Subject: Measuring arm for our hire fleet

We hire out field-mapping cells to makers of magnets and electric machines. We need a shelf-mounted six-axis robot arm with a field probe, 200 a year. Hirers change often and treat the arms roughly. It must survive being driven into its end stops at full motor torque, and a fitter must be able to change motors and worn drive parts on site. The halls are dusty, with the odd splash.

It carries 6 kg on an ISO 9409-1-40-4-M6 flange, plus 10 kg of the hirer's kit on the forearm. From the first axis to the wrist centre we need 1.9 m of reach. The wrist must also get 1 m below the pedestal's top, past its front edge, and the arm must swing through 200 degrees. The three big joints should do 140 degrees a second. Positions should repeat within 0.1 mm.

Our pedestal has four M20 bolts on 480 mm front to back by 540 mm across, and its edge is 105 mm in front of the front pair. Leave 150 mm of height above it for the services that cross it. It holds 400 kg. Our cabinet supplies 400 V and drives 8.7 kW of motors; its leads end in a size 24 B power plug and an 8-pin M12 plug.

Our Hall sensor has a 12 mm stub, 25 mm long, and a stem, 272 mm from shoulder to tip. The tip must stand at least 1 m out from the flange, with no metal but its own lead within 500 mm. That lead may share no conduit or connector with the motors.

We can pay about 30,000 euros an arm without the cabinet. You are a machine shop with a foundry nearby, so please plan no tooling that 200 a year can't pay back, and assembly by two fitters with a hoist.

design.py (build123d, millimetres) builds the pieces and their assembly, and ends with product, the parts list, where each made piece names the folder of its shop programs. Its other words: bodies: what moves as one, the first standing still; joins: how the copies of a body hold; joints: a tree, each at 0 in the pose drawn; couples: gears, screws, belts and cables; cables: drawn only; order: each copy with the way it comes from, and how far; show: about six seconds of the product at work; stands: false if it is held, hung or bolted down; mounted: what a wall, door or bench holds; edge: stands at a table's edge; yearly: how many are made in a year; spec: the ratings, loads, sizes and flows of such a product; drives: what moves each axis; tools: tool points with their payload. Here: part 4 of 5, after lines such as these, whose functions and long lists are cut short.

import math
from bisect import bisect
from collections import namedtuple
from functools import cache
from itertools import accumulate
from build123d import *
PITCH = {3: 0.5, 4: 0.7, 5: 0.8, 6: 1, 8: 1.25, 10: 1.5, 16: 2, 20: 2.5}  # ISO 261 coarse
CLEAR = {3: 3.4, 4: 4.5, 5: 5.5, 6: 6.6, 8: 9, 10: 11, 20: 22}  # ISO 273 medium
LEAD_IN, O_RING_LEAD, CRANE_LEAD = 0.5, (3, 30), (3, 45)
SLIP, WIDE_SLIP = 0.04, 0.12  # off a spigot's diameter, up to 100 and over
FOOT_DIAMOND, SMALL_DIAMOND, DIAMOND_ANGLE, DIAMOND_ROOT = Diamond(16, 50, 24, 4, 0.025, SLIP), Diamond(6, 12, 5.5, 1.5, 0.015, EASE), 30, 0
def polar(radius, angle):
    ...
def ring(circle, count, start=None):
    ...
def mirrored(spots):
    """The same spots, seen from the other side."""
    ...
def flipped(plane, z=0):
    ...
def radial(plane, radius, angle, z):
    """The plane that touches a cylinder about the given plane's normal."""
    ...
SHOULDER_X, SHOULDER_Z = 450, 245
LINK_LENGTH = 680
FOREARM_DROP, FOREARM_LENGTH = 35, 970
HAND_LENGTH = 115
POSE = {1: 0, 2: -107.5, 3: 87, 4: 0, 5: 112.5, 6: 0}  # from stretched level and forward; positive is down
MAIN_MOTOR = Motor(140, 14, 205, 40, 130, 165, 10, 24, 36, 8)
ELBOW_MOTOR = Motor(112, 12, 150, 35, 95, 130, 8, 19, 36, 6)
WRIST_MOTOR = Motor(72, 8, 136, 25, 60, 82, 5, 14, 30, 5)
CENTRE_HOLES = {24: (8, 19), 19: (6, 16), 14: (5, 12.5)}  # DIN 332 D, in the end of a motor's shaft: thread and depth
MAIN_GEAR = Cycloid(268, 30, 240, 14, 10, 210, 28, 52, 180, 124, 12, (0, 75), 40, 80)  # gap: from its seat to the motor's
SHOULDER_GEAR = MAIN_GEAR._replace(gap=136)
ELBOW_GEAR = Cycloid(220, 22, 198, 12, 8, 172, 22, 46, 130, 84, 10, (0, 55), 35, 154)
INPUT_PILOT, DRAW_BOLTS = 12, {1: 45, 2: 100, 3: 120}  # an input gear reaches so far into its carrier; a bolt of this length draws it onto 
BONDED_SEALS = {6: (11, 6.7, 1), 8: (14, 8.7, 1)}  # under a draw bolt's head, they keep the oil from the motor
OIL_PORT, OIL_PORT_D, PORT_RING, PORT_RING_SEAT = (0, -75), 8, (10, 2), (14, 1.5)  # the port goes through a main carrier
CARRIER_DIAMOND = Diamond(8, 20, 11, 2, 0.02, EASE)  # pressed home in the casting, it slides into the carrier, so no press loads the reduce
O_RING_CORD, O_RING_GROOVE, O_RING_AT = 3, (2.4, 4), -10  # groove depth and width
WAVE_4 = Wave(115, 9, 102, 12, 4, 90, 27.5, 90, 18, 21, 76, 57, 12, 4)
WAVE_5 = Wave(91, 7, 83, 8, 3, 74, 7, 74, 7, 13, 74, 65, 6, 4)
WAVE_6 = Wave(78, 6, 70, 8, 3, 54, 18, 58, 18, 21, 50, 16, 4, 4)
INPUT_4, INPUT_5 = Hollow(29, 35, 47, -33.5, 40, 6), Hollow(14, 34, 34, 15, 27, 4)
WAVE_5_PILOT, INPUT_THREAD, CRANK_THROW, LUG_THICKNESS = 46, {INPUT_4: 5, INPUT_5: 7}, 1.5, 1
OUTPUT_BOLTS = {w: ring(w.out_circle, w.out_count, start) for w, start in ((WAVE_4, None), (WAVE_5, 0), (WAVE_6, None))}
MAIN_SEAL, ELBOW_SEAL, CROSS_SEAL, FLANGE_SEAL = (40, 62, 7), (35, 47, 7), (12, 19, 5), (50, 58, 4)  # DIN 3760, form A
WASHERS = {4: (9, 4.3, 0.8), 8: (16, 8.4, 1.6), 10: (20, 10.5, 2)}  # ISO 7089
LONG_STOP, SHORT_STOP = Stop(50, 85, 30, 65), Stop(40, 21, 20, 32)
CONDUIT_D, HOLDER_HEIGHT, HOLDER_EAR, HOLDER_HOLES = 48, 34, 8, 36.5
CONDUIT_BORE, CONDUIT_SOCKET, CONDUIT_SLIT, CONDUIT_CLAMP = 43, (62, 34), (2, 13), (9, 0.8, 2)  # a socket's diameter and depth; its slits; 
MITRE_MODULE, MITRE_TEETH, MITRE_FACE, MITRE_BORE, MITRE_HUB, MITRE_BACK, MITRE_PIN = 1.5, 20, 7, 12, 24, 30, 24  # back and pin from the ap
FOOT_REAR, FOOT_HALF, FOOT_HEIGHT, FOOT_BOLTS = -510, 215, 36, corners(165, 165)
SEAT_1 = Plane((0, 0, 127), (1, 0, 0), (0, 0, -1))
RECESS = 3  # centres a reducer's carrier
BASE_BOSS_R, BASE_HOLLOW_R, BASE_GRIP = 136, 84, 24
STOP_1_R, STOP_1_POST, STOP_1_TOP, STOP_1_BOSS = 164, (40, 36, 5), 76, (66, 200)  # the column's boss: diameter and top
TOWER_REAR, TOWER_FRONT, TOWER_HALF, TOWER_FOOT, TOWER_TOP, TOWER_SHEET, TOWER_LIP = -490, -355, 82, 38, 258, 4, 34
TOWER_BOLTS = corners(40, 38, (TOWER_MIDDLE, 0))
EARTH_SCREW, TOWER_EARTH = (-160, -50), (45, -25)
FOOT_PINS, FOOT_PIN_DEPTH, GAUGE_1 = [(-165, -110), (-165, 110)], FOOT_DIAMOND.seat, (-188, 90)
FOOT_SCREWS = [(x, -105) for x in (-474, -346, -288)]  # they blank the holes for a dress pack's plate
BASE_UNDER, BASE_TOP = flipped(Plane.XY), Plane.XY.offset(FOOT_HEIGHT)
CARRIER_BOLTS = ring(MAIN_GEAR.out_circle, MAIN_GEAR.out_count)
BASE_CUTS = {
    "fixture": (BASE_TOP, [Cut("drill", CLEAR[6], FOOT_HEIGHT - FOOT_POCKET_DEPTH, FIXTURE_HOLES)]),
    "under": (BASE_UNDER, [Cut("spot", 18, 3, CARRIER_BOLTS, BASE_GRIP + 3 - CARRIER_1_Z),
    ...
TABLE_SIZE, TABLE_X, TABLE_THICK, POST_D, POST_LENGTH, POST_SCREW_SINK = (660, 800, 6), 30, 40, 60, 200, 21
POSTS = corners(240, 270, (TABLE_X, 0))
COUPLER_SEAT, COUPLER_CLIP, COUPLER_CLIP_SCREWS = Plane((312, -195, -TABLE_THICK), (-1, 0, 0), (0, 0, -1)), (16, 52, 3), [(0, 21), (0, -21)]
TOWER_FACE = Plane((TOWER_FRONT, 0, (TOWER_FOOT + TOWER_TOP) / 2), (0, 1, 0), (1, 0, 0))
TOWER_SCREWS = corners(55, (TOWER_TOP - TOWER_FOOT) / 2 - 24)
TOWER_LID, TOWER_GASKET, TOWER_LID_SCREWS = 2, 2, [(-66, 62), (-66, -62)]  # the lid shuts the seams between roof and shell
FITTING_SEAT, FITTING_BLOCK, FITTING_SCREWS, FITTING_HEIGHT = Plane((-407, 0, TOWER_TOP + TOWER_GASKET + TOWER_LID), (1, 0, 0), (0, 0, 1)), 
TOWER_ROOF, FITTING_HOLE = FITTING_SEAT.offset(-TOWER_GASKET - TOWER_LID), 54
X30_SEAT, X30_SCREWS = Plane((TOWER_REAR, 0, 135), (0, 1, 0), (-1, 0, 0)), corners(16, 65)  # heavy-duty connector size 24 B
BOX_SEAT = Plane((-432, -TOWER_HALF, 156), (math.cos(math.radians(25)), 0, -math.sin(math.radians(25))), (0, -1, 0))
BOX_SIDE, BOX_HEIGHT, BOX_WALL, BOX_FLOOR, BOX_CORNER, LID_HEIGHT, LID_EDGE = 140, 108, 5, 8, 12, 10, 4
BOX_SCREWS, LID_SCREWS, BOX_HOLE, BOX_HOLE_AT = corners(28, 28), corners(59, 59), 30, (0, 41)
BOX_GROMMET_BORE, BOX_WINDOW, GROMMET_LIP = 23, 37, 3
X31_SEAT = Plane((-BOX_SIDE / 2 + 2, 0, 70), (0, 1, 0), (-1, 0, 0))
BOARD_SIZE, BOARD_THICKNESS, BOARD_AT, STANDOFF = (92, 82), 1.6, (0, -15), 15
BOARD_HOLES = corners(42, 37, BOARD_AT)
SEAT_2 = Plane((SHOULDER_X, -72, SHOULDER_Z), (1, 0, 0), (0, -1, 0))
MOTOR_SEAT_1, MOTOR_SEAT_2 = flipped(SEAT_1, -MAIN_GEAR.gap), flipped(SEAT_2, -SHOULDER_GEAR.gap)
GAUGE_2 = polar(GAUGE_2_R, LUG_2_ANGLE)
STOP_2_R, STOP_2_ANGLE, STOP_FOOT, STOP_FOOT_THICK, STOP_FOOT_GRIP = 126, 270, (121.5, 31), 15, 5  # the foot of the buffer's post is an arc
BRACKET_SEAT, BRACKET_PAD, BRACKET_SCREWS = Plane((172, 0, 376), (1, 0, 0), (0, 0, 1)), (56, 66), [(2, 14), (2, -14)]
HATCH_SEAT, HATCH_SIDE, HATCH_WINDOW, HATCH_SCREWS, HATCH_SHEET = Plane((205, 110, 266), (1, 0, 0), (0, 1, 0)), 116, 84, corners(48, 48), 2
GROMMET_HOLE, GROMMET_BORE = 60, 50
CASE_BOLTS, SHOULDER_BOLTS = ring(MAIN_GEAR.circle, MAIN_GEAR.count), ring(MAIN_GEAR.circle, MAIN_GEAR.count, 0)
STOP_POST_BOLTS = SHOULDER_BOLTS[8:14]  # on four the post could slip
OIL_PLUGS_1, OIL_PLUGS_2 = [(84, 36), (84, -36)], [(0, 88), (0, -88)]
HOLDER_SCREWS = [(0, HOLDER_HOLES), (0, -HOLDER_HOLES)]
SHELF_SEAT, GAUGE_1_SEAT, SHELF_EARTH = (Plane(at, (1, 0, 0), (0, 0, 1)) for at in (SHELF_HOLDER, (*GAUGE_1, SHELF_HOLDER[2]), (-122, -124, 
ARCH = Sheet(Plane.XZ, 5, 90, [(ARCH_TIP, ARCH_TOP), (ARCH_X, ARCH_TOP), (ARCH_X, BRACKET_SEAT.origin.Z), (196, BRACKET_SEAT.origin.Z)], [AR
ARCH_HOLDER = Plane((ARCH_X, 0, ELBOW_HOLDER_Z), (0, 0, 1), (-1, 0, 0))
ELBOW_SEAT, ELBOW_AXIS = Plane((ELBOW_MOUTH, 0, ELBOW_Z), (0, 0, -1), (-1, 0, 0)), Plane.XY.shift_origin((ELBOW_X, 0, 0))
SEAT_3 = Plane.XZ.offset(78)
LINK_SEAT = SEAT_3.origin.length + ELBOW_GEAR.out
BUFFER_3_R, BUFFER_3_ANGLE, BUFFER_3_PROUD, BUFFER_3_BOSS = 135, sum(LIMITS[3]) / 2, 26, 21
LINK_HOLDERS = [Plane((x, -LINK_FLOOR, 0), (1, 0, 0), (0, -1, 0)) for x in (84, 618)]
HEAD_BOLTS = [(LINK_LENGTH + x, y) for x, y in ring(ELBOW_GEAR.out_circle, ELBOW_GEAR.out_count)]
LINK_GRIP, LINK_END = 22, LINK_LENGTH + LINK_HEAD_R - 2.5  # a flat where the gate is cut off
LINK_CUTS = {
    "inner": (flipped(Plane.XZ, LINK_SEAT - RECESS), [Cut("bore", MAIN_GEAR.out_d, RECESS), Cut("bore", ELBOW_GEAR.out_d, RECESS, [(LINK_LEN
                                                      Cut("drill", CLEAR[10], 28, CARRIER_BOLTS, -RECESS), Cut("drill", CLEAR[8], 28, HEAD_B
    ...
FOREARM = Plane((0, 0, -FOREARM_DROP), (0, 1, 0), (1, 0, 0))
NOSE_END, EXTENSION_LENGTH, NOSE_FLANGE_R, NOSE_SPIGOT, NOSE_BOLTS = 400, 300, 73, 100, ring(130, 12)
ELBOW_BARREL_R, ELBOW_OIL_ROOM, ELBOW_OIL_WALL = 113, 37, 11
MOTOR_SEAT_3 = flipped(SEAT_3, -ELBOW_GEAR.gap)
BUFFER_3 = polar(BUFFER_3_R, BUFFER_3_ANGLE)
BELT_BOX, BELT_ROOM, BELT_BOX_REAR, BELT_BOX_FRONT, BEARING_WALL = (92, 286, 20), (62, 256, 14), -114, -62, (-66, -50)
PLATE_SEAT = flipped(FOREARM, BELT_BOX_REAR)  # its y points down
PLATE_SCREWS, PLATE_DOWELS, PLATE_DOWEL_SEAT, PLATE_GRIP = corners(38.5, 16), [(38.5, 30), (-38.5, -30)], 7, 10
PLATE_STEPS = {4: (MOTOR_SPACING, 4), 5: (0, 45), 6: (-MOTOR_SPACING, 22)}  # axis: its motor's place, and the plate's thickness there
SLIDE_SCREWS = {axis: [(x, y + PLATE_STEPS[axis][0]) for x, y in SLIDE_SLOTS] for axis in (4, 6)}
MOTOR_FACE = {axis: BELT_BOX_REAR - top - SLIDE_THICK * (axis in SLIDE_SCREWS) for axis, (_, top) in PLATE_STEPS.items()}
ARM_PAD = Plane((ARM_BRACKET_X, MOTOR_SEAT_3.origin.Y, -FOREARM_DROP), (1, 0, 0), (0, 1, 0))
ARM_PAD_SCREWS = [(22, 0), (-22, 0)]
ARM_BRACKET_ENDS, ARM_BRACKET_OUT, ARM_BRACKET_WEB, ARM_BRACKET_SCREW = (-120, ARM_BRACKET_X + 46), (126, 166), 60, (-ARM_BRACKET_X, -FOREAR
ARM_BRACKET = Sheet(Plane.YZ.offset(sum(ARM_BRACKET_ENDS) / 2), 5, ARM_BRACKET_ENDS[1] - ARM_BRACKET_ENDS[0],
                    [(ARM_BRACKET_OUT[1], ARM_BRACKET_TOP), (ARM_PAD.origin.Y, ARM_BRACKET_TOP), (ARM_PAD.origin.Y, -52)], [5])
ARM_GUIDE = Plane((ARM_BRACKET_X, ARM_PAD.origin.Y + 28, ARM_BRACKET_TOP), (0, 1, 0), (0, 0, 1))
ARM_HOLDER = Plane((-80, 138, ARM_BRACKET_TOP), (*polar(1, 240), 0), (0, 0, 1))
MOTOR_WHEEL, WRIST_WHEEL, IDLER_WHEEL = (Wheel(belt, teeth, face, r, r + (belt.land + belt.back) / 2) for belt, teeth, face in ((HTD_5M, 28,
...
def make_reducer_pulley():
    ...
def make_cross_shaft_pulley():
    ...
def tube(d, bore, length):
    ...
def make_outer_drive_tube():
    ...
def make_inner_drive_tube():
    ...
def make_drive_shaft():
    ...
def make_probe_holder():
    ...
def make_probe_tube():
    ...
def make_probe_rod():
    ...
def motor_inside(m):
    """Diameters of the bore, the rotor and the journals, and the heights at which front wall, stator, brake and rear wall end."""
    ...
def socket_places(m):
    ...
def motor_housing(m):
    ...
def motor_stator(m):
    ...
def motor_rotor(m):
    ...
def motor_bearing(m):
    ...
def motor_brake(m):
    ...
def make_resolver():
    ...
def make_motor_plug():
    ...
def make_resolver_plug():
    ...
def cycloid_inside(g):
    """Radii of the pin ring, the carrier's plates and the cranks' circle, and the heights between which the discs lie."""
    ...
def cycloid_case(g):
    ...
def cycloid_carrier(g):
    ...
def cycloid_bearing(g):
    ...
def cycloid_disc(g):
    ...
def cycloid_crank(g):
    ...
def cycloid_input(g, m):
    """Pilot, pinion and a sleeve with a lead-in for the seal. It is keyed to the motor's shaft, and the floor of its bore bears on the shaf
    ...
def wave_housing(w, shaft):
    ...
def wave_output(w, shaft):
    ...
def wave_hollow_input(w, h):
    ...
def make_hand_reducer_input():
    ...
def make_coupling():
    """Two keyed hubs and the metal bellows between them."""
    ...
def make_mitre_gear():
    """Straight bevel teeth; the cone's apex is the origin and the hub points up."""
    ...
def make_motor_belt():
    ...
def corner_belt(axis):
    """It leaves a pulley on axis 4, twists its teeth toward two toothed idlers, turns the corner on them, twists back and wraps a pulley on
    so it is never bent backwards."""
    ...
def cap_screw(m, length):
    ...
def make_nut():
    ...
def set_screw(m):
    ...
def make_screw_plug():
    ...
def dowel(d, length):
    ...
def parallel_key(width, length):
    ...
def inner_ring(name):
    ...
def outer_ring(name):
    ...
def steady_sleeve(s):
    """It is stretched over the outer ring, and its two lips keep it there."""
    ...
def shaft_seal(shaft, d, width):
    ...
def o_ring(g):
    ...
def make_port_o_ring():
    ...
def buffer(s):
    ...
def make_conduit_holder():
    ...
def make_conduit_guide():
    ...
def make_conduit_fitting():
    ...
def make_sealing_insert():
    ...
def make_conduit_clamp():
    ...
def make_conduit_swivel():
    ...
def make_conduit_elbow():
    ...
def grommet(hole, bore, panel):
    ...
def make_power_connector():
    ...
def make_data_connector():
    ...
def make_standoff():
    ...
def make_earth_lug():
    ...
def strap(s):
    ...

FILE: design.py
def make_coupler_clip():
    """A saddle that holds the probe's lower coupler against the table."""
    (width, span, thick), r, low = COUPLER_CLIP, COUPLER_D / 2, (Align.CENTER, Align.MIN)
    with BuildPart() as clip:
        with BuildSketch(Plane.YZ):
            with Locations((0, r)):
                Circle(r + thick)
            Rectangle(2 * (r + thick), r, align=low)
            Rectangle(span, thick, align=low)
            with Locations((0, r)):
                Circle(r, mode=Mode.SUBTRACT)
            Rectangle(2 * r, r, align=low, mode=Mode.SUBTRACT)
            Rectangle(span, 3 * r, align=low, mode=Mode.INTERSECT)
        extrude(amount=width / 2, both=True)
        with Locations(*COUPLER_CLIP_SCREWS):
            Hole(CLEAR[4] / 2)
    return clip.part


def make_prop_plate():
    with BuildPart() as plate:
        pad(Plane.XY, PROP_PLATE, 0, 1, 0)
    return plate.part


def make_probe_coupler():
    r = COUPLER_D / 2
    with BuildPart() as coupler:
        spin([(0, 0), (8, 0), (10, 10), (10, 18), (r, 19), (r, 38), (r - 1, 39), (r - 1, 41), (r, 42), (r, 56), (9, 58), (9, 68), (5, COUPLER_LENGTH), (0, COUPLER_LENGTH)])
    return coupler.part


def make_field_sensor():
    with BuildPart() as sensor:
        sleeve(0, SENSOR_STUB[0] - SLIP, -SENSOR_STUB[1], 0)
        sleeve(0, SENSOR_HANDLE[0], 0, SENSOR_HANDLE[1])
        sleeve(0, SENSOR_STEM[0], SENSOR_HANDLE[1], SENSOR_HANDLE[1] + SENSOR_STEM[1], Plane.XY.shift_origin((0, -7, 0)))
    return sensor.part


# ================================================================ where each copy stands, and on which body
def on(frame, plane, z=0, spots=((0, 0),)):
    return [frame * plane.location * Pos(x, y, z) for x, y in spots]


def at(frame, plane, z=0):
    return on(frame, plane, z)[0]


def each(body, places):
    return [(body, place) for place in places]


def up(z):
    return Pos(0, 0, z)


WORLD, OVER = Location(), Rot(180, 0, 0)
STAND = up(POST_LENGTH - RECESS + TABLE_THICK)  # all places count from the table's top
LINK = Pos(SHOULDER_X, 0, SHOULDER_Z) * Rot(0, POSE[2], 0)
ARM = LINK * Pos(LINK_LENGTH, 0, 0) * Rot(0, POSE[3], 0)
FORE = at(ARM, FOREARM)
WRIST = ARM * Pos(FOREARM_LENGTH, 0, -FOREARM_DROP)
HAND = WRIST * Rot(0, POSE[5], 0)
CROSS, NOSE, BOX = at(WRIST, Plane.XZ), at(HAND, Plane.YZ), BOX_SEAT.location
LID = BOX * up(BOX_HEIGHT + GASKET)
CROSS_TURNED = at(HAND, Plane.XZ) * Rot(0, 0, CROSS_PHASE)
TOOL = NOSE * up(HAND_LENGTH)
ROD_AT = TOOL * up(HOLDER_LENGTH + PROBE_TUBE)
GEAR = {1: SEAT_1.location, 2: SEAT_2.location, 3: at(ARM, SEAT_3), 4: at(ARM, SEAT_4), 5: at(HAND, SEAT_5), 6: at(HAND, SEAT_6)}
CARRIER = {1: ("base", GEAR[1]), 2: ("link", at(LINK, Plane.XZ, -SEAT_2.origin.Y)), 3: ("link", at(LINK * Pos(LINK_LENGTH, 0, 0), SEAT_3))}
GEARS, GEAR_NAMES = {1: MAIN_GEAR, 2: SHOULDER_GEAR, 3: ELBOW_GEAR}, {1: "Base", 2: "Shoulder", 3: "Elbow"}
MOTOR = {axis: GEAR[axis] * up(-GEARS[axis].gap) * Rot(0, 0, turn) for axis, turn in ((1, -90), (2, 0), (3, -90))}
MOTOR |= {axis: FORE * Pos(0, -y, MOTOR_FACE[axis]) * Rot(0, 0, 90) for axis, (y, _) in PLATE_STEPS.items()}
MOTORS = {1: MAIN_MOTOR, 2: MAIN_MOTOR, 3: ELBOW_MOTOR, 4: WRIST_MOTOR, 5: WRIST_MOTOR, 6: WRIST_MOTOR}
HOST = {axis: "column" if axis < 3 else "arm" for axis in MOTORS}
MOTOR_KINDS, GEAR_KINDS = {"Main motor": (1, 2), "Elbow motor": (3,), "Wrist motor": (4, 5, 6)}, {"Main reducer": (1, 2), "Elbow reducer": (3,)}
EXTENSION, HOUSING, PLATE = FORE * up(NOSE_END), FORE * up(WRIST_START), at(ARM, PLATE_SEAT)
HUB, ADAPTER_AT, COVER = GEAR[4] * up(INPUT_4.end) * OVER, GEAR[4] * up(WAVE_4.out), CROSS * up(BODY_RIM + GASKET)
TUBE_PULLEY = {axis: FORE * up(x) for axis, x in REAR_PULLEY.items()}
DRIVE_PULLEY = {axis: MOTOR[axis] * up(x + MOTOR_WHEEL.face - MOTOR_FACE[axis]) * OVER for axis, x in REAR_PULLEY.items()}
KEY_ANGLES = {4: 0, 6: 0, 5: 90}
SHAFT_AT = {axis: FORE * up(SHAFT_ENDS[axis][0]) * Rot(0, 0, angle) for axis, angle in KEY_ANGLES.items()}
FRONT_PULLEY = {axis: at(WRIST, flipped(Plane.YZ, x + MULE_TRACK)) * Rot(0, 0, -KEY_ANGLES[axis]) for axis, x in MULE_X.items()}
REDUCER_PULLEY, COUPLING_AT, MITRE_WHEEL = CROSS * up(WAVE_PULLEY_Z) * OVER, FORE * up(COUPLING_REAR) * Rot(0, 0, 90), CROSS_TURNED * OVER
IDLERS = [(f"idler {axis} {name}", WRIST * Pos(*AXLES[axis]) * side * up(IDLER_Z)) for axis in (5, 6) for name, side in (("upper", WORLD), ("lower", OVER))]
HOLDERS = [("column", ARCH_HOLDER.location), ("column", SHELF_SEAT.location), *(("link", at(LINK, h)) for h in LINK_HOLDERS), ("arm", at(ARM, ARM_HOLDER))]
BUFFERS = {1: ("column", GEAR[1] * Pos(STOP_1_R, 0)), 2: ("column", GEAR[2] * Pos(*polar(STOP_2_R, STOP_2_ANGLE), MAIN_GEAR.flange + STOP_FOOT_THICK)),
           3: ("arm", GEAR[3] * Pos(*BUFFER_3, BUFFER_3_PROUD))}
COUPLER_AT = EXTENSION * Pos(*polar(STRAPS["Cable tie"].reach, COUPLER_ANGLE), COUPLER_Z)
GUIDE, TABLE_COUPLER = at(ARM, ARM_GUIDE), COUPLER_SEAT.location * Pos(-COUPLER_GRIP, 0, COUPLER_D / 2) * Rot(0, 90, 0)
STRAP_SEATS = {"Forearm strap": ("arm", "Arm extension-1", EXTENSION), "Cable tie": ("arm", "Arm extension-1", EXTENSION), "Extension strap": ("arm", "Arm extension-1", EXTENSION),
               "Wrist strap": ("arm", "Wrist housing-1", HOUSING), "Hand strap": ("swivel", "Swivel housing-1", NOSE), "Probe tie": ("flange", "Probe tube-1", TOOL)}
EARTH_LUGS = each("base", [Pos(*EARTH_SCREW, FOOT_HEIGHT) * Rot(0, 0, 180), TOWER_FACE.location * Pos(*TOWER_EARTH) * Rot(0, 0, -90)])
EARTH_LUGS += [("column", SHELF_EARTH.location * Rot(0, 0, 115)), ("base", TOWER_FACE.location * Pos(*TOWER_EARTH, -TOWER_SHEET) * Rot(0, 180, 0))]
BALL_BEARINGS = {  # the outer ring's body and piece (none where it floats), the inner ring's (none where it is clamped), and the place
    "6906": [("arm", None, "shaft 4", "Outer drive tube-1", FORE * up(x)) for x in TUBE_BEARINGS],
    "6803": [("shaft 4", "Outer tube pulley-1", "shaft 6", "Inner drive tube-1", TUBE_PULLEY[4]), ("wrist", None, "shaft 6", "Inner drive tube-1", ADAPTER_AT * up(5))],
    "6703": [("shaft 4", "Outer steady sleeve-1", "shaft 6", "Inner drive tube-1", FORE * up(x)) for x in STEADIES[6].places],
    "698": [("shaft 6", None, "shaft 5", "Drive shaft-1", TUBE_PULLEY[6]), ("shaft 6", "Front tube pulley-1", "shaft 5", "Drive shaft-1", FRONT_PULLEY[6] * up(FLOAT))],
    "MR128": [("shaft 6", f"Inner steady sleeve-{k}", "shaft 5", "Drive shaft-1", FORE * up(x)) for k, x in enumerate(STEADIES[5].places, 1)],
    "6800": [("input 5", "Reducer pulley-1", "cross shaft", "Cross shaft-1", REDUCER_PULLEY)],
    "6000": [("swivel", "Swivel cap-1", "cross shaft", "Cross shaft-1", at(HAND, CAP_SEAT, CAP_END))],
    "688": [(body, f"Idler-{k + 1}", "wrist", None, place * up(-2.5)) for k, (body, place) in enumerate(IDLERS)]}


def across(place, z, length):
    """A cross pin's place, z along a shaft."""
    return place * up(z) * Rot(0, 90, 0) * up(-length / 2)


def second_pin(face, spots):
    """A diamond pin's place at the second of two spots; its lands stand square to the line between them."""
    way = Vector(spots[1]) - Vector(spots[0])
    return face * Pos(*spots[1]) * Rot(0, 0, math.degrees(math.atan2(way.Y, way.X)))


def grub(place, blank, z=PULLEY_SCREW, angle=90):
    return at(place, radial(Plane.XY, blank.inside[-1][0] + SET_SCREW, angle, z))


PLACES = {
    "Table post": each("base", on(WORLD, Plane.XY, -STAND.position.Z, POSTS)),
    **{name: each(body, [frame * up(z) for z in STRAPS[name].places]) for name, (body, _, frame) in STRAP_SEATS.items()},
    "Gauge cartridge": [("column", GAUGE_1_SEAT.location), ("column", GEAR[2] * Pos(*GAUGE_2)), ("arm", GEAR[3] * Pos(*GAUGE_3))],
    "Motor pulley": [(f"rotor {axis}", place) for axis, place in DRIVE_PULLEY.items()],
    **{f"{name} steady sleeve": each(f"shaft {s.tube}", [FORE * up(x) for x in s.places]) for name, s in zip(("Outer", "Inner"), STEADIES.values())},
    "Shaft key": [(f"shaft {axis}", place) for axis, faces in SHAFT_CUTS.items() for plane, cuts in faces.values() for cut in cuts for place in on(SHAFT_AT[axis], plane, -cut.depth, cut.spots)],
    "Motor slide": each("arm", [PLATE * Pos(0, *PLATE_STEPS[axis]) for axis in SLIDE_SCREWS]),
    "Belt box cover": each("arm", [at(ARM, seat) for seat in WINDOW_SEATS.values()]),
    "Idler": [(body, place * up(-MULE_TRACK)) for body, place in IDLERS],
    "Idler rim": [(body, place * up(-MULE_TRACK - PULLEY_RIM)) for body, place in IDLERS],
    "Idler axle": each("wrist", [WRIST * Pos(*p) * Rot(0, 0, AXLE_TURN) for p in AXLES.values()]),
    "Long stop pin": [BUFFERS[1]], "Short stop pin": [BUFFERS[3]],
    "Prop plate": [("column", MOTOR_SEAT_2.location * Pos(MAIN_MOTOR.side / 2 + PROP_PLATE_AT, 0)), ("arm", at(ARM, MOTOR_SEAT_3) * Pos(ELBOW_MOTOR.side / 2 + PROP_PLATE_AT, 0))],
    **dict.fromkeys(("Idler spacer", "Idler foot spacer"), each("wrist", on(WRIST, Plane.XY, 0, AXLES.values()))),
    "Mitre gear": [("input 6", NOSE), ("cross shaft", MITRE_WHEEL)],
    "Motor belt": each("arm", [TUBE_PULLEY[axis] * up(MOTOR_WHEEL.face / 2) * Rot(0, 0, turn) for axis, turn in ((4, -90), (6, 90))]),
    **{plug: [(HOST[axis], MOTOR[axis] * Pos(*socket_places(m)[k])) for axis, m in MOTORS.items()] for k, plug in enumerate(("Motor plug", "Resolver plug"))},
    "Main shaft seal": each("column", [GEAR[axis] * up(18 - MAIN_SEAL[2] - GEARS[axis].gap) for axis in (1, 2)]),
    "Main O-ring": each("column", [GEAR[axis] * up(O_RING_AT) for axis in (1, 2)]),
    "Port O-ring": [(body, place * Pos(*OIL_PORT, MAIN_GEAR.out + PORT_RING_SEAT[1] / 2)) for body, place in (CARRIER[1], CARRIER[2])],
    "Long buffer": [BUFFERS[1]], "Short buffer": [BUFFERS[2], BUFFERS[3]], "Conduit holder": HOLDERS, "Earth lug": EARTH_LUGS,
    "Conduit clamp": [("base", at(WORLD, FITTING_SEAT, FITTING_HEIGHT - CONDUIT_CLAMP[2]) * Rot(0, 0, -120)), ("conduit bend", at(WORLD, ELBOW_SEAT, -CONDUIT_CLAMP[2]))],
    "Probe coupler": [("arm", COUPLER_AT), ("base", TABLE_COUPLER)],
    "Standoff": each("base", on(BOX, Plane.XY, BOX_FLOOR, BOARD_HOLES)),
    "Screw plug": each("column", on(WORLD, MOTOR_SEAT_1, 0, OIL_PLUGS_1) + on(WORLD, MOTOR_SEAT_2, 0, OIL_PLUGS_2))
    + each("arm", [at(ARM, seat) for seat in OIL_SEATS_3.values()]) + [("swivel", at(HAND, CAP_SEAT, CAP_HEIGHT)), ("arm", at(PLATE, COUPLING_ACCESS))],

    "Set screw": [("shaft 4", grub(HUB, INPUT_HUB, HUB_SCREW, -HUB_ACCESS_ANGLE)), ("shaft 6", grub(FRONT_PULLEY[6], FRONT_TUBE_PULLEY)), ("shaft 5", grub(FRONT_PULLEY[5], SHAFT_PULLEY)),
                  ("shaft 4", grub(TUBE_PULLEY[4], OUTER_PULLEY)), ("shaft 6", grub(TUBE_PULLEY[6], INNER_PULLEY)),
                  *((f"rotor {axis}", grub(place, MOTOR_PULLEY, MOTOR_PULLEY_SCREW)) for axis, place in DRIVE_PULLEY.items()),
                  *(("shaft 5", at(COUPLING_AT, radial(Plane.XY, bore / 2 + SET_SCREW, -90, z))) for bore, z in COUPLING_ENDS)],
    "Pin 16x50": each("base", on(WORLD, Plane.XY, -FOOT_PIN_DEPTH, FOOT_PINS[:1])),
    "Foot diamond pin": [("base", second_pin(up(-FOOT_PIN_DEPTH), FOOT_PINS))],
    "Small diamond pin": [("arm", second_pin(at(ARM, PLATE_SEAT, -PLATE_DOWEL_SEAT), PLATE_DOWELS)), ("flange", second_pin(GEAR[6] * up(WAVE_6.out + SMALL_DIAMOND.seat), OUTPUT_DOWELS) * OVER)],
    "Pin 3x24": [("input 6", across(NOSE, MITRE_PIN, 24)), ("cross shaft", across(MITRE_WHEEL, MITRE_PIN, 24))],
    "Pin 4x28": each("flange", [across(TOOL, HOLDER_LENGTH + plane.origin.Z, 28) for plane, _ in PROBE_TUBE_CUTS.values()]),
    "Carrier diamond pin": [(body, second_pin(place * up(GEARS[axis].out + CARRIER_DIAMOND.seat), [(0, 0), GEARS[axis].dowel]) * OVER) for axis, (body, place) in CARRIER.items()],
    "Pin 6x12": each("arm", on(ARM, PLATE_SEAT, -PLATE_DOWEL_SEAT, PLATE_DOWELS[:1])) + [("wrist", ADAPTER_AT * Pos(*BODY_DOWEL[0], ADAPTER_LENGTH - 7))]
    + each("flange", on(HAND, SEAT_6, WAVE_6.out + FLANGE_WEB - 12, OUTPUT_DOWELS[:1]) + [TOOL * Pos(*FLANGE_DOWEL, -5)])}
for kind, axes in MOTOR_KINDS.items():
    front, _, brake, rear = motor_inside(MOTORS[axes[0]])[3]
    for part, heights in (("housing", [0]), ("stator", [0]), ("brake", [0]), ("bearing", [front, brake - 12]), ("resolver", [rear])):
        PLACES[f"{kind} {part}"] = [(HOST[axis], MOTOR[axis] * up(z)) for axis in axes for z in heights]
    PLACES[f"{kind} rotor"] = [("shaft 5" if axis == 5 else f"rotor {axis}", MOTOR[axis]) for axis in axes]
for kind, axes in GEAR_KINDS.items():
    g = GEARS[axes[0]]
    _, _, cranks, low, high = cycloid_inside(g)
    for part, inner in (("carrier", [WORLD]), ("bearing", [up(-g.rear), up(high + 0.1)]), ("disc", [Pos(CRANK_THROW, 0, low), Pos(-CRANK_THROW, 0, (low + high) / 2)]),
                        ("crank", [Pos(*p) for p in ring(2 * cranks, 3, 0)])):
        PLACES[f"{kind} {part}"] = [(CARRIER[axis][0], CARRIER[axis][1] * place) for axis in axes for place in inner]
for axis, kind in GEAR_NAMES.items():
    PLACES[f"{kind} reducer input"] = [(f"rotor {axis}", MOTOR[axis] * up(GEARS[axis].gap))]
for size, bearings in BALL_BEARINGS.items():
    PLACES[f"Bearing {size} outer ring"] = [(b[0], b[4]) for b in bearings]
    PLACES[f"Bearing {size} inner ring"] = [(b[2], b[4]) for b in bearings]
PLACES |= {name: [(body, place)] for body, singles in {
    "base": {"Base frame": WORLD, "Table": WORLD, "Connector box frame": WORLD, "Connector box shell": WORLD, "Resolver box": BOX, "Resolver box lid": LID,
             "Lid gasket": BOX * up(BOX_HEIGHT), "Box grommet": BOX * Pos(*BOX_HOLE_AT, -TOWER_SHEET), "Nut": EARTH_LUGS[3][1] * up(LUG_THICKNESS),
             "Resolver board": BOX * up(BOX_FLOOR + STANDOFF), "Power connector": X30_SEAT.location, "Data connector": at(BOX, X31_SEAT), "Conduit fitting": FITTING_SEAT.location,
             "Connector box gasket": TOWER_ROOF.location, "Connector box lid": at(WORLD, TOWER_ROOF, TOWER_GASKET), "Drain plug": BASE_CUTS["drain"][0].location, "Gauge post": Pos(*GAUGE_1, FOOT_HEIGHT),
             "Sealing insert": FITTING_SEAT.location, "Coupler clip": COUPLER_SEAT.location},
    "column": {"Column": WORLD, "Base reducer case": GEAR[1], "Shoulder reducer case": GEAR[2] * Rot(0, 0, 90), "Stop post": GEAR[2] * up(MAIN_GEAR.flange), "Column hatch": HATCH_SEAT.location,
               "Grommet": HATCH_SEAT.location, "Conduit arch": WORLD, "Conduit swivel": WORLD},
    "conduit bend": {"Conduit elbow": WORLD},
    "link": {"Link arm": LINK},
    "arm": {"Arm housing": ARM, "Arm extension": EXTENSION, "Wrist housing": HOUSING, "Motor plate": PLATE, "Conduit bracket": ARM, "Elbow reducer case": GEAR[3],
            "Elbow O-ring": GEAR[3] * up(O_RING_AT), "Elbow shaft seal": GEAR[3] * up(-ELBOW_OIL_ROOM - 8), "Roll reducer housing": GEAR[4], "Access plug": at(EXTENSION, HUB_ACCESS, -LEAD_IN), "Conduit guide": GUIDE},
    "shaft 4": {"Outer drive tube": SHAFT_AT[4], "Outer tube pulley": TUBE_PULLEY[4], "Input hub": HUB, "Roll reducer input": GEAR[4]},
    "shaft 5": {"Drive shaft": SHAFT_AT[5], "Coupling": COUPLING_AT, "Shaft pulley": FRONT_PULLEY[5]},
    "shaft 6": {"Inner drive tube": SHAFT_AT[6], "Inner tube pulley": TUBE_PULLEY[6], "Front tube pulley": FRONT_PULLEY[6]},
    "wrist": {"Roll reducer output": GEAR[4], "Wrist adapter": ADAPTER_AT, "Wrist body": WRIST, "Wrist cover": COVER, "Cover gasket": CROSS * up(BODY_RIM),
              "Swivel reducer output": at(WRIST, SEAT_5), "Inner wrist belt": WRIST, "Outer wrist belt": WRIST, "Wrist buffer": CROSS * up(-BUFFER_5_THICK / 2)},
    "input 5": {"Swivel reducer input": at(WRIST, SEAT_5), "Reducer pulley": REDUCER_PULLEY, "Cross shaft seal": REDUCER_PULLEY * up(CROSS_SEAL_AT)},
    "swivel": {"Swivel housing": HAND, "Swivel reducer housing": GEAR[5], "Hand reducer housing": GEAR[6], "Swivel cap": at(HAND, CAP_SEAT), "Nose cap": GEAR[6] * up(WAVE_6.flange),
               "Flange seal": GEAR[6] * up(WAVE_6.flange + NOSE_CAP_BORE) * OVER},
    "cross shaft": {"Cross shaft": CROSS_TURNED, "Cross shaft pulley": CROSS_TURNED * up(CROSS_PULLEY_Z), "Shim ring": CROSS * up(WAVE_PULLEY_Z),
                    "Guide disc": CROSS * up(WAVE_PULLEY_Z + SHIM), "Key": at(CROSS_TURNED, CROSS_KEY_SEAT, -CROSS_KEY[2]), "Washer": CROSS * up(CROSS_PULLEY_Z + CROSS_WEB)},
    "input 6": {"Hand reducer input": GEAR[6]},
    "flange": {"Hand reducer output": GEAR[6], "Tool flange": GEAR[6] * up(WAVE_6.out), "Probe holder": TOOL,
               "Probe tube": TOOL * up(HOLDER_LENGTH), "Probe rod": ROD_AT, "Field sensor": TOOL * up(SENSOR_Z), "Sensor screw": grub(ROD_AT, ROD, ROD_SCREW)},
}.items() for name, place in singles.items()}

SCREWS = {  # ISO 4762, class 10.9, all set with thread lock, as the set screws are: thread, length, body, and the places where the heads bear
    "posts": (20, 50, "base", on(WORLD, Plane.XY, -POST_SCREW_SINK, POSTS)),
    "foot": (20, 70, "base", on(WORLD, BASE_TOP, -2, FOOT_BOLTS)),
    "coupler clip": (4, 12, "base", on(WORLD, COUPLER_SEAT, COUPLER_CLIP[2], COUPLER_CLIP_SCREWS)),
    "blanks": (8, 12, "base", on(WORLD, BASE_TOP, 0, FOOT_SCREWS)),
    "carrier 1": (10, 40, "base", on(WORLD, SEAT_1, MAIN_GEAR.out + BASE_GRIP, CARRIER_BOLTS)),
    "case 1": (10, 50, "column", on(WORLD, SEAT_1, MAIN_GEAR.flange, CASE_BOLTS)),
    "case 2": (10, 50, "column", on(WORLD, SEAT_2, MAIN_GEAR.flange, [p for p in SHOULDER_BOLTS if p not in STOP_POST_BOLTS])),
    "stop post": (10, 55, "column", on(WORLD, SEAT_2, MAIN_GEAR.flange + STOP_FOOT_GRIP, STOP_POST_BOLTS)),  # drawn up to 40 kN
    "carrier 2": (10, 40, "link", on(LINK, Plane.XZ, LINK_SEAT + LINK_GRIP + WASHERS[10][2], CARRIER_BOLTS)),  # drawn up to 32 kN
    "carrier 3": (8, 40, "link", on(LINK, Plane.XZ, LINK_SEAT + LINK_GRIP + WASHERS[8][2], HEAD_BOLTS)),  # drawn up to 21 kN
    "pads": (8, 12, "link", [place for cut in LINK_CUTS["pads"][1] for place in on(LINK, Plane.XZ, cut.z, cut.spots)]),
    "case 3": (8, 40, "arm", on(ARM, SEAT_3, ELBOW_GEAR.flange, ring(ELBOW_GEAR.circle, ELBOW_GEAR.count))),
    **{f"motor {axis}": (m.screw, {10: 30, 8: 25, 5: 16}[m.screw], HOST[axis], on(MOTOR[axis] * OVER, Plane.XY, m.flange, ring(m.circle, 4))) for axis, m in MOTORS.items()},
    **{f"draw bolt {axis}": (m, length, f"rotor {axis}", [MOTOR[axis] * up(g.gap - g.rear + INPUT_PILOT + BONDED_SEALS[m][2])])
       for axis, length in DRAW_BOLTS.items() for g, m in [(GEARS[axis], CENTRE_HOLES[MOTORS[axis].shaft][0])]},
    **{f"holder {k}": (5, 14 if k in (1, 5) else 16, body, on(place, Plane.XY, HOLDER_EAR, HOLDER_SCREWS)) for k, (body, place) in enumerate(HOLDERS, 1)},
    **{f"earth {k}": (5, 12, body, [place * up(LUG_THICKNESS)]) for k, (body, place) in enumerate(EARTH_LUGS[:3], 1)},
    "hatch": (5, 10, "column", on(WORLD, HATCH_SEAT, HATCH_SHEET, HATCH_SCREWS)),
    "arch": (8, 20, "column", on(WORLD, BRACKET_SEAT, ARCH.thickness, BRACKET_SCREWS)),
    "box frame": (6, 12, "base", on(WORLD, Plane.XY, TOWER_FOOT + TOWER_SHEET, TOWER_BOLTS)),
    "box shell": (4, 10, "base", on(WORLD, TOWER_FACE, 0, TOWER_SCREWS)),
    "box lid": (4, 10, "base", on(WORLD, FITTING_SEAT, 0, TOWER_LID_SCREWS)),
    "fitting": (4, 40, "base", on(WORLD, FITTING_SEAT, FITTING_BLOCK[2], FITTING_SCREWS)),
    "power connector": (4, 10, "base", on(WORLD, X30_SEAT, 5, X30_SCREWS)),
    "resolver box": (4, 12, "base", on(BOX, Plane.XY, BOX_FLOOR, BOX_SCREWS)),
    "board": (3, 8, "base", on(BOX, Plane.XY, BOX_FLOOR + STANDOFF + BOARD_THICKNESS, BOARD_HOLES)),
    "lid": (5, 16, "base", on(LID, Plane.XY, LID_HEIGHT - 5, LID_SCREWS)),
    "bracket": (6, 16, "arm", on(ARM, ARM_PAD, ARM_BRACKET.thickness, [*ARM_PAD_SCREWS, ARM_BRACKET_SCREW])),
    "guide": (5, 14, "arm", on(GUIDE, Plane.XY, HOLDER_EAR, HOLDER_SCREWS)),
    "motor plate": (5, 20, "arm", on(ARM, PLATE_SEAT, PLATE_GRIP, PLATE_SCREWS)),
    **{f"slide {axis}": (4, length, "arm", on(ARM, PLATE_SEAT, BELT_BOX_REAR - MOTOR_FACE[axis] + WASHERS[4][2], SLIDE_SCREWS[axis])) for axis, length in ((4, 25), (6, 40))},
    **{f"{name} cover": (4, 10, "arm", on(ARM, seat, HATCH_SHEET, WINDOW_SCREWS)) for name, seat in WINDOW_SEATS.items()},
    "extension": (6, 25, "arm", on(EXTENSION, Plane.XY, EXTENSION_FLANGE, NOSE_BOLTS)),
    "wrist housing": (5, 20, "arm", on(HOUSING, Plane.XY, HOUSING_GRIP, WRIST_BOLTS)),
    "gear 4": (4, 16, "arm", on(ARM, SEAT_4, WAVE_4.flange, ring(WAVE_4.circle, WAVE_4.count))),
    "hub": (3, 25, "shaft 4", on(HUB, Plane.XY, HUB_LENGTH, ring(INPUT_4.circle, INPUT_4.count))),
    "adapter": (4, 12, "wrist", on(ADAPTER_AT, Plane.XY, ADAPTER_GRIP, OUTPUT_BOLTS[WAVE_4])),
    "wrist body": (5, 20, "wrist", on(WRIST, Plane.YZ, BODY_REAR + BODY_FLANGE, BODY_BOLTS)),
    "axles": (4, 12, "wrist", on(WRIST, AXLE_SCREW_SEAT, 0, mirrored(AXLE_PIVOTS))),
    "output 5": (4, 10, "wrist", on(WRIST, Plane.XZ, BODY_FLOOR, OUTPUT_BOLTS[WAVE_5])),
    "cover": (4, 16, "wrist", on(COVER, Plane.XY, COVER_GRIP, COVER_SCREWS)),
    "reducer pulley": (3, 16, "input 5", on(REDUCER_PULLEY * OVER, Plane.XY, -WAVE_PULLEY_SINK, ring(INPUT_5.circle, INPUT_5.count))),
    "cross shaft": (4, 10, "cross shaft", [CROSS * up(CROSS_PULLEY_Z + CROSS_WEB + 1)]),
    "gear 5": (3, 12, "swivel", on(HAND, SEAT_5, WAVE_5.flange, ring(WAVE_5.circle, WAVE_5.count))),
    "gear 6": (3, 20, "swivel", on(HAND, SEAT_6, WAVE_6.flange + NOSE_CAP_GRIP, ring(WAVE_6.circle, WAVE_6.count))),
    "swivel cap": (4, 12, "swivel", on(HAND, CAP_SEAT, CAP_HEIGHT - 4, CAP_SCREWS)),
    "tool flange": (4, 12, "flange", on(HAND, SEAT_6, WAVE_6.out + FLANGE_WEB, OUTPUT_BOLTS[WAVE_6])),
    "probe": (6, 30, "flange", on(TOOL, Plane.XY, PROBE_GRIP, FLANGE_BOLTS))}


def add_copies(name, body, places):
    """Adds copies of a standard part, and gives their names."""
    first = len(PLACES.setdefault(name, [])) + 1
    PLACES[name] += each(body, places)
    return [f"{name}-{first + k}" for k in range(len(places))]


SCREW_NAMES = {joint: add_copies(f"Screw M{m}x{length}" + " painted" * (joint == "case 2"), body, places) for joint, (m, length, body, places) in SCREWS.items()}
PAINTED_SCREWS = {SCREW_NAMES[joint][0].rpartition("-")[0] for joint in ("case 2", "stop post", "carrier 2", "case 3", "extension", "wrist housing")}  # their heads take the robot's last coat
WASHER_NAMES = {joint: add_copies(f"Washer M{m}", body, [place * up(-WASHERS[m][2]) for place in places])
                for joint in ("carrier 2", "carrier 3", "slide 4", "slide 6") for m, _, body, places in [SCREWS[joint]]}
SEAL_NAMES = {axis: add_copies(f"Bonded seal M{m}", body, [place * up(-BONDED_SEALS[m][2])]) for axis in DRAW_BOLTS for m, _, body, (place,) in [SCREWS[f"draw bolt {axis}"]]}


def copies(name, shape):
    return [STAND * place * shape for _, place in PLACES[name]]


if __name__ == "__main__":
    assembly = Compound(children=[
        *copies("Base frame", make_base_frame()),  # Base frame
        *copies("Table", make_table()),  # Table
        *copies("Connector box frame", make_connector_box_frame()),  # Connector box frame
        *copies("Connector box shell", make_connector_box_shell()),  # Connector box shell
        *copies("Connector box gasket", make_connector_box_gasket()),  # Connector box gasket
        *copies("Connector box lid", make_connector_box_lid()),  # Connector box lid
        *copies("Resolver box", make_resolver_box()),  # Resolver box
        *copies("Resolver box lid", make_resolver_box_lid()),  # Resolver box lid
        *copies("Lid gasket", make_lid_gasket()),  # Lid gasket
        *copies("Box grommet", grommet(BOX_HOLE, BOX_GROMMET_BORE, TOWER_SHEET)),  # Box grommet
        *copies("Nut", make_nut()),  # Nut
        *copies("Resolver board", make_resolver_board()),  # Resolver board
        *copies("Power connector", make_power_connector()),  # Power connector
        *copies("Data connector", make_data_connector()),  # Data connector
        *copies("Conduit fitting", make_conduit_fitting()),  # Conduit fitting
        *copies("Column", make_column()),  # Column
        *copies("Base reducer case", cycloid_case(MAIN_GEAR)),  # Base reducer case
        *copies("Shoulder reducer case", cycloid_case(MAIN_GEAR)),  # Shoulder reducer case
        *copies("Column hatch", make_column_hatch()),  # Column hatch
        *copies("Grommet", grommet(GROMMET_HOLE, GROMMET_BORE, HATCH_SHEET)),  # Grommet
        *copies("Conduit arch", make_conduit_arch()),  # Conduit arch
        *copies("Conduit elbow", make_conduit_elbow()),  # Conduit elbow
        *copies("Conduit swivel", make_conduit_swivel()),  # Conduit swivel
        *copies("Conduit clamp", make_conduit_clamp()),  # Conduit clamp
        *copies("Sealing insert", make_sealing_insert()),  # Sealing insert
        *copies("Link arm", make_link_arm()),  # Link arm
        *copies("Arm housing", make_arm_housing()),  # Arm housing
        *copies("Arm extension", make_arm_extension()),  # Arm extension
        *copies("Wrist housing", make_wrist_housing()),  # Wrist housing
        *copies("Motor plate", make_motor_plate()),  # Motor plate
        *copies("Motor slide", make_motor_slide()),  # Motor slide
        *copies("Belt box cover", make_belt_box_cover()),  # Belt box cover
        *copies("Conduit bracket", make_conduit_bracket()),  # Conduit bracket
        *copies("Elbow reducer case", cycloid_case(ELBOW_GEAR)),  # Elbow reducer case
        *copies("Elbow O-ring", o_ring(ELBOW_GEAR)),  # Elbow O-ring
        *copies("Elbow shaft seal", shaft_seal(*ELBOW_SEAL)),  # Elbow shaft seal
        *copies("Roll reducer housing", wave_housing(WAVE_4, INPUT_4.shaft)),  # Roll reducer housing
        *copies("Probe coupler", make_probe_coupler()),  # Probe coupler
        *copies("Outer drive tube", make_outer_drive_tube()),  # Outer drive tube
        *copies("Outer tube pulley", make_outer_tube_pulley()),  # Outer tube pulley
        *copies("Input hub", make_input_hub()),  # Input hub
        *copies("Roll reducer input", wave_hollow_input(WAVE_4, INPUT_4)),  # Roll reducer input
        *copies("Drive shaft", make_drive_shaft()),  # Drive shaft
        *copies("Coupling", make_coupling()),  # Coupling
        *copies("Shaft pulley", make_shaft_pulley()),  # Shaft pulley
        *copies("Inner drive tube", make_inner_drive_tube()),  # Inner drive tube
        *copies("Roll reducer output", wave_output(WAVE_4, INPUT_4.shaft + 0.2)),  # Roll reducer output
        *copies("Wrist adapter", make_wrist_adapter()),  # Wrist adapter
        *copies("Wrist body", make_wrist_body()),  # Wrist body
        *copies("Wrist cover", make_wrist_cover()),  # Wrist cover
        *copies("Cover gasket", make_cover_gasket()),  # Cover gasket
        *copies("Wrist buffer", make_wrist_buffer()),  # Wrist buffer
        *copies("Swivel reducer output", wave_output(WAVE_5, INPUT_5.shaft + 0.2)),  # Swivel reducer output
        *copies("Inner wrist belt", corner_belt(5)),  # Inner wrist belt
        *copies("Outer wrist belt", corner_belt(6)),  # Outer wrist belt
        *copies("Swivel reducer input", wave_hollow_input(WAVE_5, INPUT_5)),  # Swivel reducer input
        *copies("Reducer pulley", make_reducer_pulley()),  # Reducer pulley
        *copies("Swivel housing", make_swivel_housing()),  # Swivel housing
        *copies("Swivel reducer housing", wave_housing(WAVE_5, INPUT_5.shaft)),  # Swivel reducer housing
        *copies("Hand reducer housing", wave_housing(WAVE_6, MITRE_BORE)),  # Hand reducer housing
        *copies("Swivel cap", make_swivel_cap()),  # Swivel cap
        *copies("Nose cap", make_nose_cap()),  # Nose cap
        *copies("Cross shaft", make_cross_shaft()),  # Cross shaft
        *copies("Cross shaft pulley", make_cross_shaft_pulley()),  # Cross shaft pulley
        *copies("Shim ring", tube(13, 10.1, SHIM)),  # Shim ring
        *copies("Guide disc", make_guide_disc()),  # Guide disc
        *copies("Key", parallel_key(*CROSS_KEY[:2])),  # Key
        *copies("Shaft key", parallel_key(*SHAFT_KEY[:2])),  # Shaft key
        *copies("Washer", tube(12, 4.3, 1)),  # Washer
        *copies("Washer M4", tube(*WASHERS[4])),  # Washer M4
        *copies("Washer M8", tube(*WASHERS[8])),  # Washer M8
        *copies("Washer M10", tube(*WASHERS[10])),  # Washer M10
        *copies("Bonded seal M6", tube(*BONDED_SEALS[6])),  # Bonded seal M6
        *copies("Bonded seal M8", tube(*BONDED_SEALS[8])),  # Bonded seal M8
        *copies("Hand reducer input", make_hand_reducer_input()),  # Hand reducer input
        *copies("Hand reducer output", wave_output(WAVE_6, 0)),  # Hand reducer output
        *copies("Tool flange", make_tool_flange()),  # Tool flange
        *copies("Probe holder", make_probe_holder()),  # Probe holder
        *copies("Probe tube", make_probe_tube()),  # Probe tube
        *copies("Probe rod", make_probe_rod()),  # Probe rod
        *copies("Field sensor", make_field_sensor()),  # Field sensor

        *copies("Sensor screw", set_screw(4)),  # Sensor screw
        *copies("Table post", make_table_post()),  # Table post
        *copies("Forearm strap", strap(STRAPS["Forearm strap"])),  # Forearm strap
        *copies("Cable tie", strap(STRAPS["Cable tie"])),  # Cable tie
        *copies("Extension strap", strap(STRAPS["Extension strap"])),  # Extension strap
        *copies("Wrist strap", strap(STRAPS["Wrist strap"])),  # Wrist strap
        *copies("Hand strap", strap(STRAPS["Hand strap"])),  # Hand strap
        *copies("Probe tie", strap(STRAPS["Probe tie"])),  # Probe tie
        *copies("Coupler clip", make_coupler_clip()),  # Coupler clip
        *copies("Prop plate", make_prop_plate()),  # Prop plate
        *copies("Gauge cartridge", make_gauge_cartridge()),  # Gauge cartridge
        *copies("Gauge post", make_gauge_post()),  # Gauge post
        *copies("Motor pulley", make_motor_pulley()),  # Motor pulley
        *copies("Inner tube pulley", make_inner_tube_pulley()),  # Inner tube pulley
        *copies("Front tube pulley", make_front_tube_pulley()),  # Front tube pulley
        *copies("Idler", make_idler()),  # Idler
        *copies("Idler rim", make_idler_rim()),  # Idler rim
        *copies("Idler axle", make_idler_axle()),  # Idler axle
        *copies("Long stop pin", make_long_stop_pin()),  # Long stop pin
        *copies("Short stop pin", make_short_stop_pin()),  # Short stop pin
        *copies("Foot diamond pin", make_foot_diamond_pin()),  # Foot diamond pin
        *copies("Carrier diamond pin", make_carrier_diamond_pin()),  # Carrier diamond pin
        *copies("Small diamond pin", make_small_diamond_pin()),  # Small diamond pin
        *copies("Stop post", make_stop_post()),  # Stop post
        *copies("Idler spacer", make_idler_spacer()),  # Idler spacer
        *copies("Idler foot spacer", make_idler_foot_spacer()),  # Idler foot spacer
        *copies("Mitre gear", make_mitre_gear()),  # Mitre gear
        *copies("Motor belt", make_motor_belt()),  # Motor belt
        *copies("Motor plug", make_motor_plug()),  # Motor plug
        *copies("Resolver plug", make_resolver_plug()),  # Resolver plug
        *copies("Main shaft seal", shaft_seal(*MAIN_SEAL)),  # Main shaft seal
        *copies("Cross shaft seal", shaft_seal(*CROSS_SEAL)),  # Cross shaft seal
        *copies("Flange seal", shaft_seal(*FLANGE_SEAL)),  # Flange seal
        *copies("Main O-ring", o_ring(MAIN_GEAR)),  # Main O-ring
        *copies("Port O-ring", make_port_o_ring()),  # Port O-ring
        *copies("Long buffer", buffer(LONG_STOP)),  # Long buffer
        *copies("Short buffer", buffer(SHORT_STOP)),  # Short buffer
        *copies("Conduit holder", make_conduit_holder()),  # Conduit holder
        *copies("Conduit guide", make_conduit_guide()),  # Conduit guide
        *copies("Earth lug", make_earth_lug()),  # Earth lug
        *copies("Standoff", make_standoff()),  # Standoff
        *copies("Screw plug", make_screw_plug()),  # Screw plug
        *copies("Drain plug", set_screw(10)),  # Drain plug
        *copies("Access plug", set_screw(10)),  # Access plug
        *copies("Set screw", set_screw(5)),  # Set screw
        *copies("Pin 16x50", dowel(16, 50)),  # Pin 16x50
        *copies("Pin 3x24", dowel(3, 24)),  # Pin 3x24
        *copies("Pin 4x28", dowel(4, 28)),  # Pin 4x28
        *copies("Pin 6x12", dowel(6, 12)),  # Pin 6x12
        *copies("Main motor housing", motor_housing(MAIN_MOTOR)),  # Main motor housing
        *copies("Main motor stator", motor_stator(MAIN_MOTOR)),  # Main motor stator
        *copies("Main motor brake", motor_brake(MAIN_MOTOR)),  # Main motor brake
        *copies("Main motor bearing", motor_bearing(MAIN_MOTOR)),  # Main motor bearing
        *copies("Main motor resolver", make_resolver()),  # Main motor resolver
        *copies("Main motor rotor", motor_rotor(MAIN_MOTOR)),  # Main motor rotor
        *copies("Elbow motor housing", motor_housing(ELBOW_MOTOR)),  # Elbow motor housing
        *copies("Elbow motor stator", motor_stator(ELBOW_MOTOR)),  # Elbow motor stator
        *copies("Elbow motor brake", motor_brake(ELBOW_MOTOR)),  # Elbow motor brake
        *copies("Elbow motor bearing", motor_bearing(ELBOW_MOTOR)),  # Elbow motor bearing
        *copies("Elbow motor resolver", make_resolver()),  # Elbow motor resolver
        *copies("Elbow motor rotor", motor_rotor(ELBOW_MOTOR)),  # Elbow motor rotor
        *copies("Wrist motor housing", motor_housing(WRIST_MOTOR)),  # Wrist motor housing
        *copies("Wrist motor stator", motor_stator(WRIST_MOTOR)),  # Wrist motor stator
        *copies("Wrist motor brake", motor_brake(WRIST_MOTOR)),  # Wrist motor brake
        *copies("Wrist motor bearing", motor_bearing(WRIST_MOTOR)),  # Wrist motor bearing
        *copies("Wrist motor resolver", make_resolver()),  # Wrist motor resolver
        *copies("Wrist motor rotor", motor_rotor(WRIST_MOTOR)),  # Wrist motor rotor
        *copies("Main reducer carrier", cycloid_carrier(MAIN_GEAR)),  # Main reducer carrier
        *copies("Main reducer bearing", cycloid_bearing(MAIN_GEAR)),  # Main reducer bearing
        *copies("Main reducer disc", cycloid_disc(MAIN_GEAR)),  # Main reducer disc
        *copies("Main reducer crank", cycloid_crank(MAIN_GEAR)),  # Main reducer crank
        *copies("Elbow reducer carrier", cycloid_carrier(ELBOW_GEAR)),  # Elbow reducer carrier
        *copies("Elbow reducer bearing", cycloid_bearing(ELBOW_GEAR)),  # Elbow reducer bearing
        *copies("Elbow reducer disc", cycloid_disc(ELBOW_GEAR)),  # Elbow reducer disc
        *copies("Elbow reducer crank", cycloid_crank(ELBOW_GEAR)),  # Elbow reducer crank
        *copies("Base reducer input", cycloid_input(MAIN_GEAR, MAIN_MOTOR)),  # Base reducer input
        *copies("Shoulder reducer input", cycloid_input(SHOULDER_GEAR, MAIN_MOTOR)),  # Shoulder reducer input
        *copies("Elbow reducer input", cycloid_input(ELBOW_GEAR, ELBOW_MOTOR)),  # Elbow reducer input
        *copies("Bearing 6906 outer ring", outer_ring("6906")),  # Bearing 6906 outer ring
        *copies("Bearing 6906 inner ring", inner_ring("6906")),  # Bearing 6906 inner ring
        *copies("Bearing 6803 outer ring", outer_ring("6803")),  # Bearing 6803 outer ring
        *copies("Bearing 6803 inner ring", inner_ring("6803")),  # Bearing 6803 inner ring
        *copies("Bearing 6703 outer ring", outer_ring("6703")),  # Bearing 6703 outer ring
        *copies("Bearing 6703 inner ring", inner_ring("6703")),  # Bearing 6703 inner ring
        *copies("Outer steady sleeve", steady_sleeve(STEADIES[6])),  # Outer steady sleeve
        *copies("Inner steady sleeve", steady_sleeve(STEADIES[5])),  # Inner steady sleeve
        *copies("Bearing 6800 outer ring", outer_ring("6800")),  # Bearing 6800 outer ring
        *copies("Bearing 6800 inner ring", inner_ring("6800")),  # Bearing 6800 inner ring
        *copies("Bearing 6000 outer ring", outer_ring("6000")),  # Bearing 6000 outer ring
        *copies("Bearing 6000 inner ring", inner_ring("6000")),  # Bearing 6000 inner ring
        *copies("Bearing 688 outer ring", outer_ring("688")),  # Bearing 688 outer ring
        *copies("Bearing 688 inner ring", inner_ring("688")),  # Bearing 688 inner ring
        *copies("Bearing 698 outer ring", outer_ring("698")),  # Bearing 698 outer ring
        *copies("Bearing 698 inner ring", inner_ring("698")),  # Bearing 698 inner ring
        *copies("Bearing MR128 outer ring", outer_ring("MR128")),  # Bearing MR128 outer ring
        *copies("Bearing MR128 inner ring", inner_ring("MR128")),  # Bearing MR128 inner ring
        *copies("Screw M3x8", cap_screw(3, 8)),  # Screw M3x8
        *copies("Screw M3x12", cap_screw(3, 12)),  # Screw M3x12
        *copies("Screw M3x16", cap_screw(3, 16)),  # Screw M3x16
        *copies("Screw M3x20", cap_screw(3, 20)),  # Screw M3x20
        *copies("Screw M3x25", cap_screw(3, 25)),  # Screw M3x25
        *copies("Screw M4x10", cap_screw(4, 10)),  # Screw M4x10
        *copies("Screw M4x12", cap_screw(4, 12)),  # Screw M4x12
        *copies("Screw M4x16", cap_screw(4, 16)),  # Screw M4x16
        *copies("Screw M4x25", cap_screw(4, 25)),  # Screw M4x25
        *copies("Screw M4x40", cap_screw(4, 40)),  # Screw M4x40
        *copies("Screw M5x10", cap_screw(5, 10)),  # Screw M5x10
        *copies("Screw M5x12", cap_screw(5, 12)),  # Screw M5x12
        *copies("Screw M5x14", cap_screw(5, 14)),  # Screw M5x14
        *copies("Screw M5x16", cap_screw(5, 16)),  # Screw M5x16
        *copies("Screw M5x20", cap_screw(5, 20)),  # Screw M5x20
        *copies("Screw M6x12", cap_screw(6, 12)),  # Screw M6x12
        *copies("Screw M6x16", cap_screw(6, 16)),  # Screw M6x16
        *copies("Screw M6x25", cap_screw(6, 25)),  # Screw M6x25
        *copies("Screw M6x30", cap_screw(6, 30)),  # Screw M6x30
        *copies("Screw M6x120", cap_screw(6, 120)),  # Screw M6x120
        *copies("Screw M8x12", cap_screw(8, 12)),  # Screw M8x12
        *copies("Screw M8x20", cap_screw(8, 20)),  # Screw M8x20
        *copies("Screw M8x25", cap_screw(8, 25)),  # Screw M8x25
        *copies("Screw M8x40", cap_screw(8, 40)),  # Screw M8x40
        *copies("Screw M8x45", cap_screw(8, 45)),  # Screw M8x45
        *copies("Screw M8x100", cap_screw(8, 100)),  # Screw M8x100
        *copies("Screw M10x30", cap_screw(10, 30)),  # Screw M10x30
        *copies("Screw M10x40", cap_screw(10, 40)),  # Screw M10x40
        *copies("Screw M10x50", cap_screw(10, 50)),  # Screw M10x50
        *copies("Screw M10x50 painted", cap_screw(10, 50)),  # Screw M10x50 painted
        *copies("Screw M10x55", cap_screw(10, 55)),  # Screw M10x55
        *copies("Screw M20x50", cap_screw(20, 50)),  # Screw M20x50
        *copies("Screw M20x70", cap_screw(20, 70)),  # Screw M20x70
    ])


# ================================================================ the product
def point(place, p=(0, 0, 0)):
    return [round(v, 3) for v in (STAND * place * Pos(*p)).position]


def heading(place, way=(0, 0, 1)):
    return [round(v, 6) for v in ((place * Pos(*way)).position - place.position).normalized()]


def made(material, finish, *names, **more):
    return {name: {"folder": name.lower().replace(" ", "_"), "material": material, "finish": finish, **more} for name in names}


def bought(name, material, finish, grams, **more):
    return {"bought": name, "material": material, "finish": finish, "grams": grams, **more}


def threads(d, spots, z0, z1, male=False, pitch=None):
    return [{"male": male, "d": d, "pitch": pitch or PITCH[d], "from": [x, y, z0], "to": [x, y, z1]} for x, y in spots]


ORANGE, BLACK, CENTRE = "#e0601a paint", "#1b1b1d paint", [(0, 0)]
PIECES = {
    **made("ductile iron", BLACK, "Base frame"),
    **made("aluminium A356", ORANGE, "Column", "Link arm", "Arm housing", "Arm extension", "Wrist housing", "Wrist body", "Swivel housing"),  # aged to T6
    **made("aluminium A356", BLACK, "Resolver box"),
    **made("aluminium 6061-T6", ORANGE, "Motor plate", "Motor slide", "Wrist adapter", "Wrist cover", "Swivel cap", "Nose cap"),
    **made("aluminium 6061-T6", BLACK, "Resolver box lid"),
    **made("aluminium 7075-T6", "aluminium", "Motor pulley", "Outer tube pulley", "Inner tube pulley", "Front tube pulley", "Shaft pulley", "Reducer pulley", "Cross shaft pulley", "Idler", "Input hub"),
    **made("aluminium 6061-T6", "aluminium", "Table", "Probe holder", "Idler spacer", "Idler foot spacer"),
    **made("mild steel S235", BLACK, "Connector box frame", "Connector box shell", "Connector box lid", "Conduit arch", "Conduit bracket"),
    **made("mild steel S235", ORANGE, "Column hatch", "Belt box cover"),
    **made("alloy steel 42CrMo4", ORANGE, "Stop post"),
    **made("alloy steel 42CrMo4", "blackened steel", "Long stop pin", "Short stop pin"),
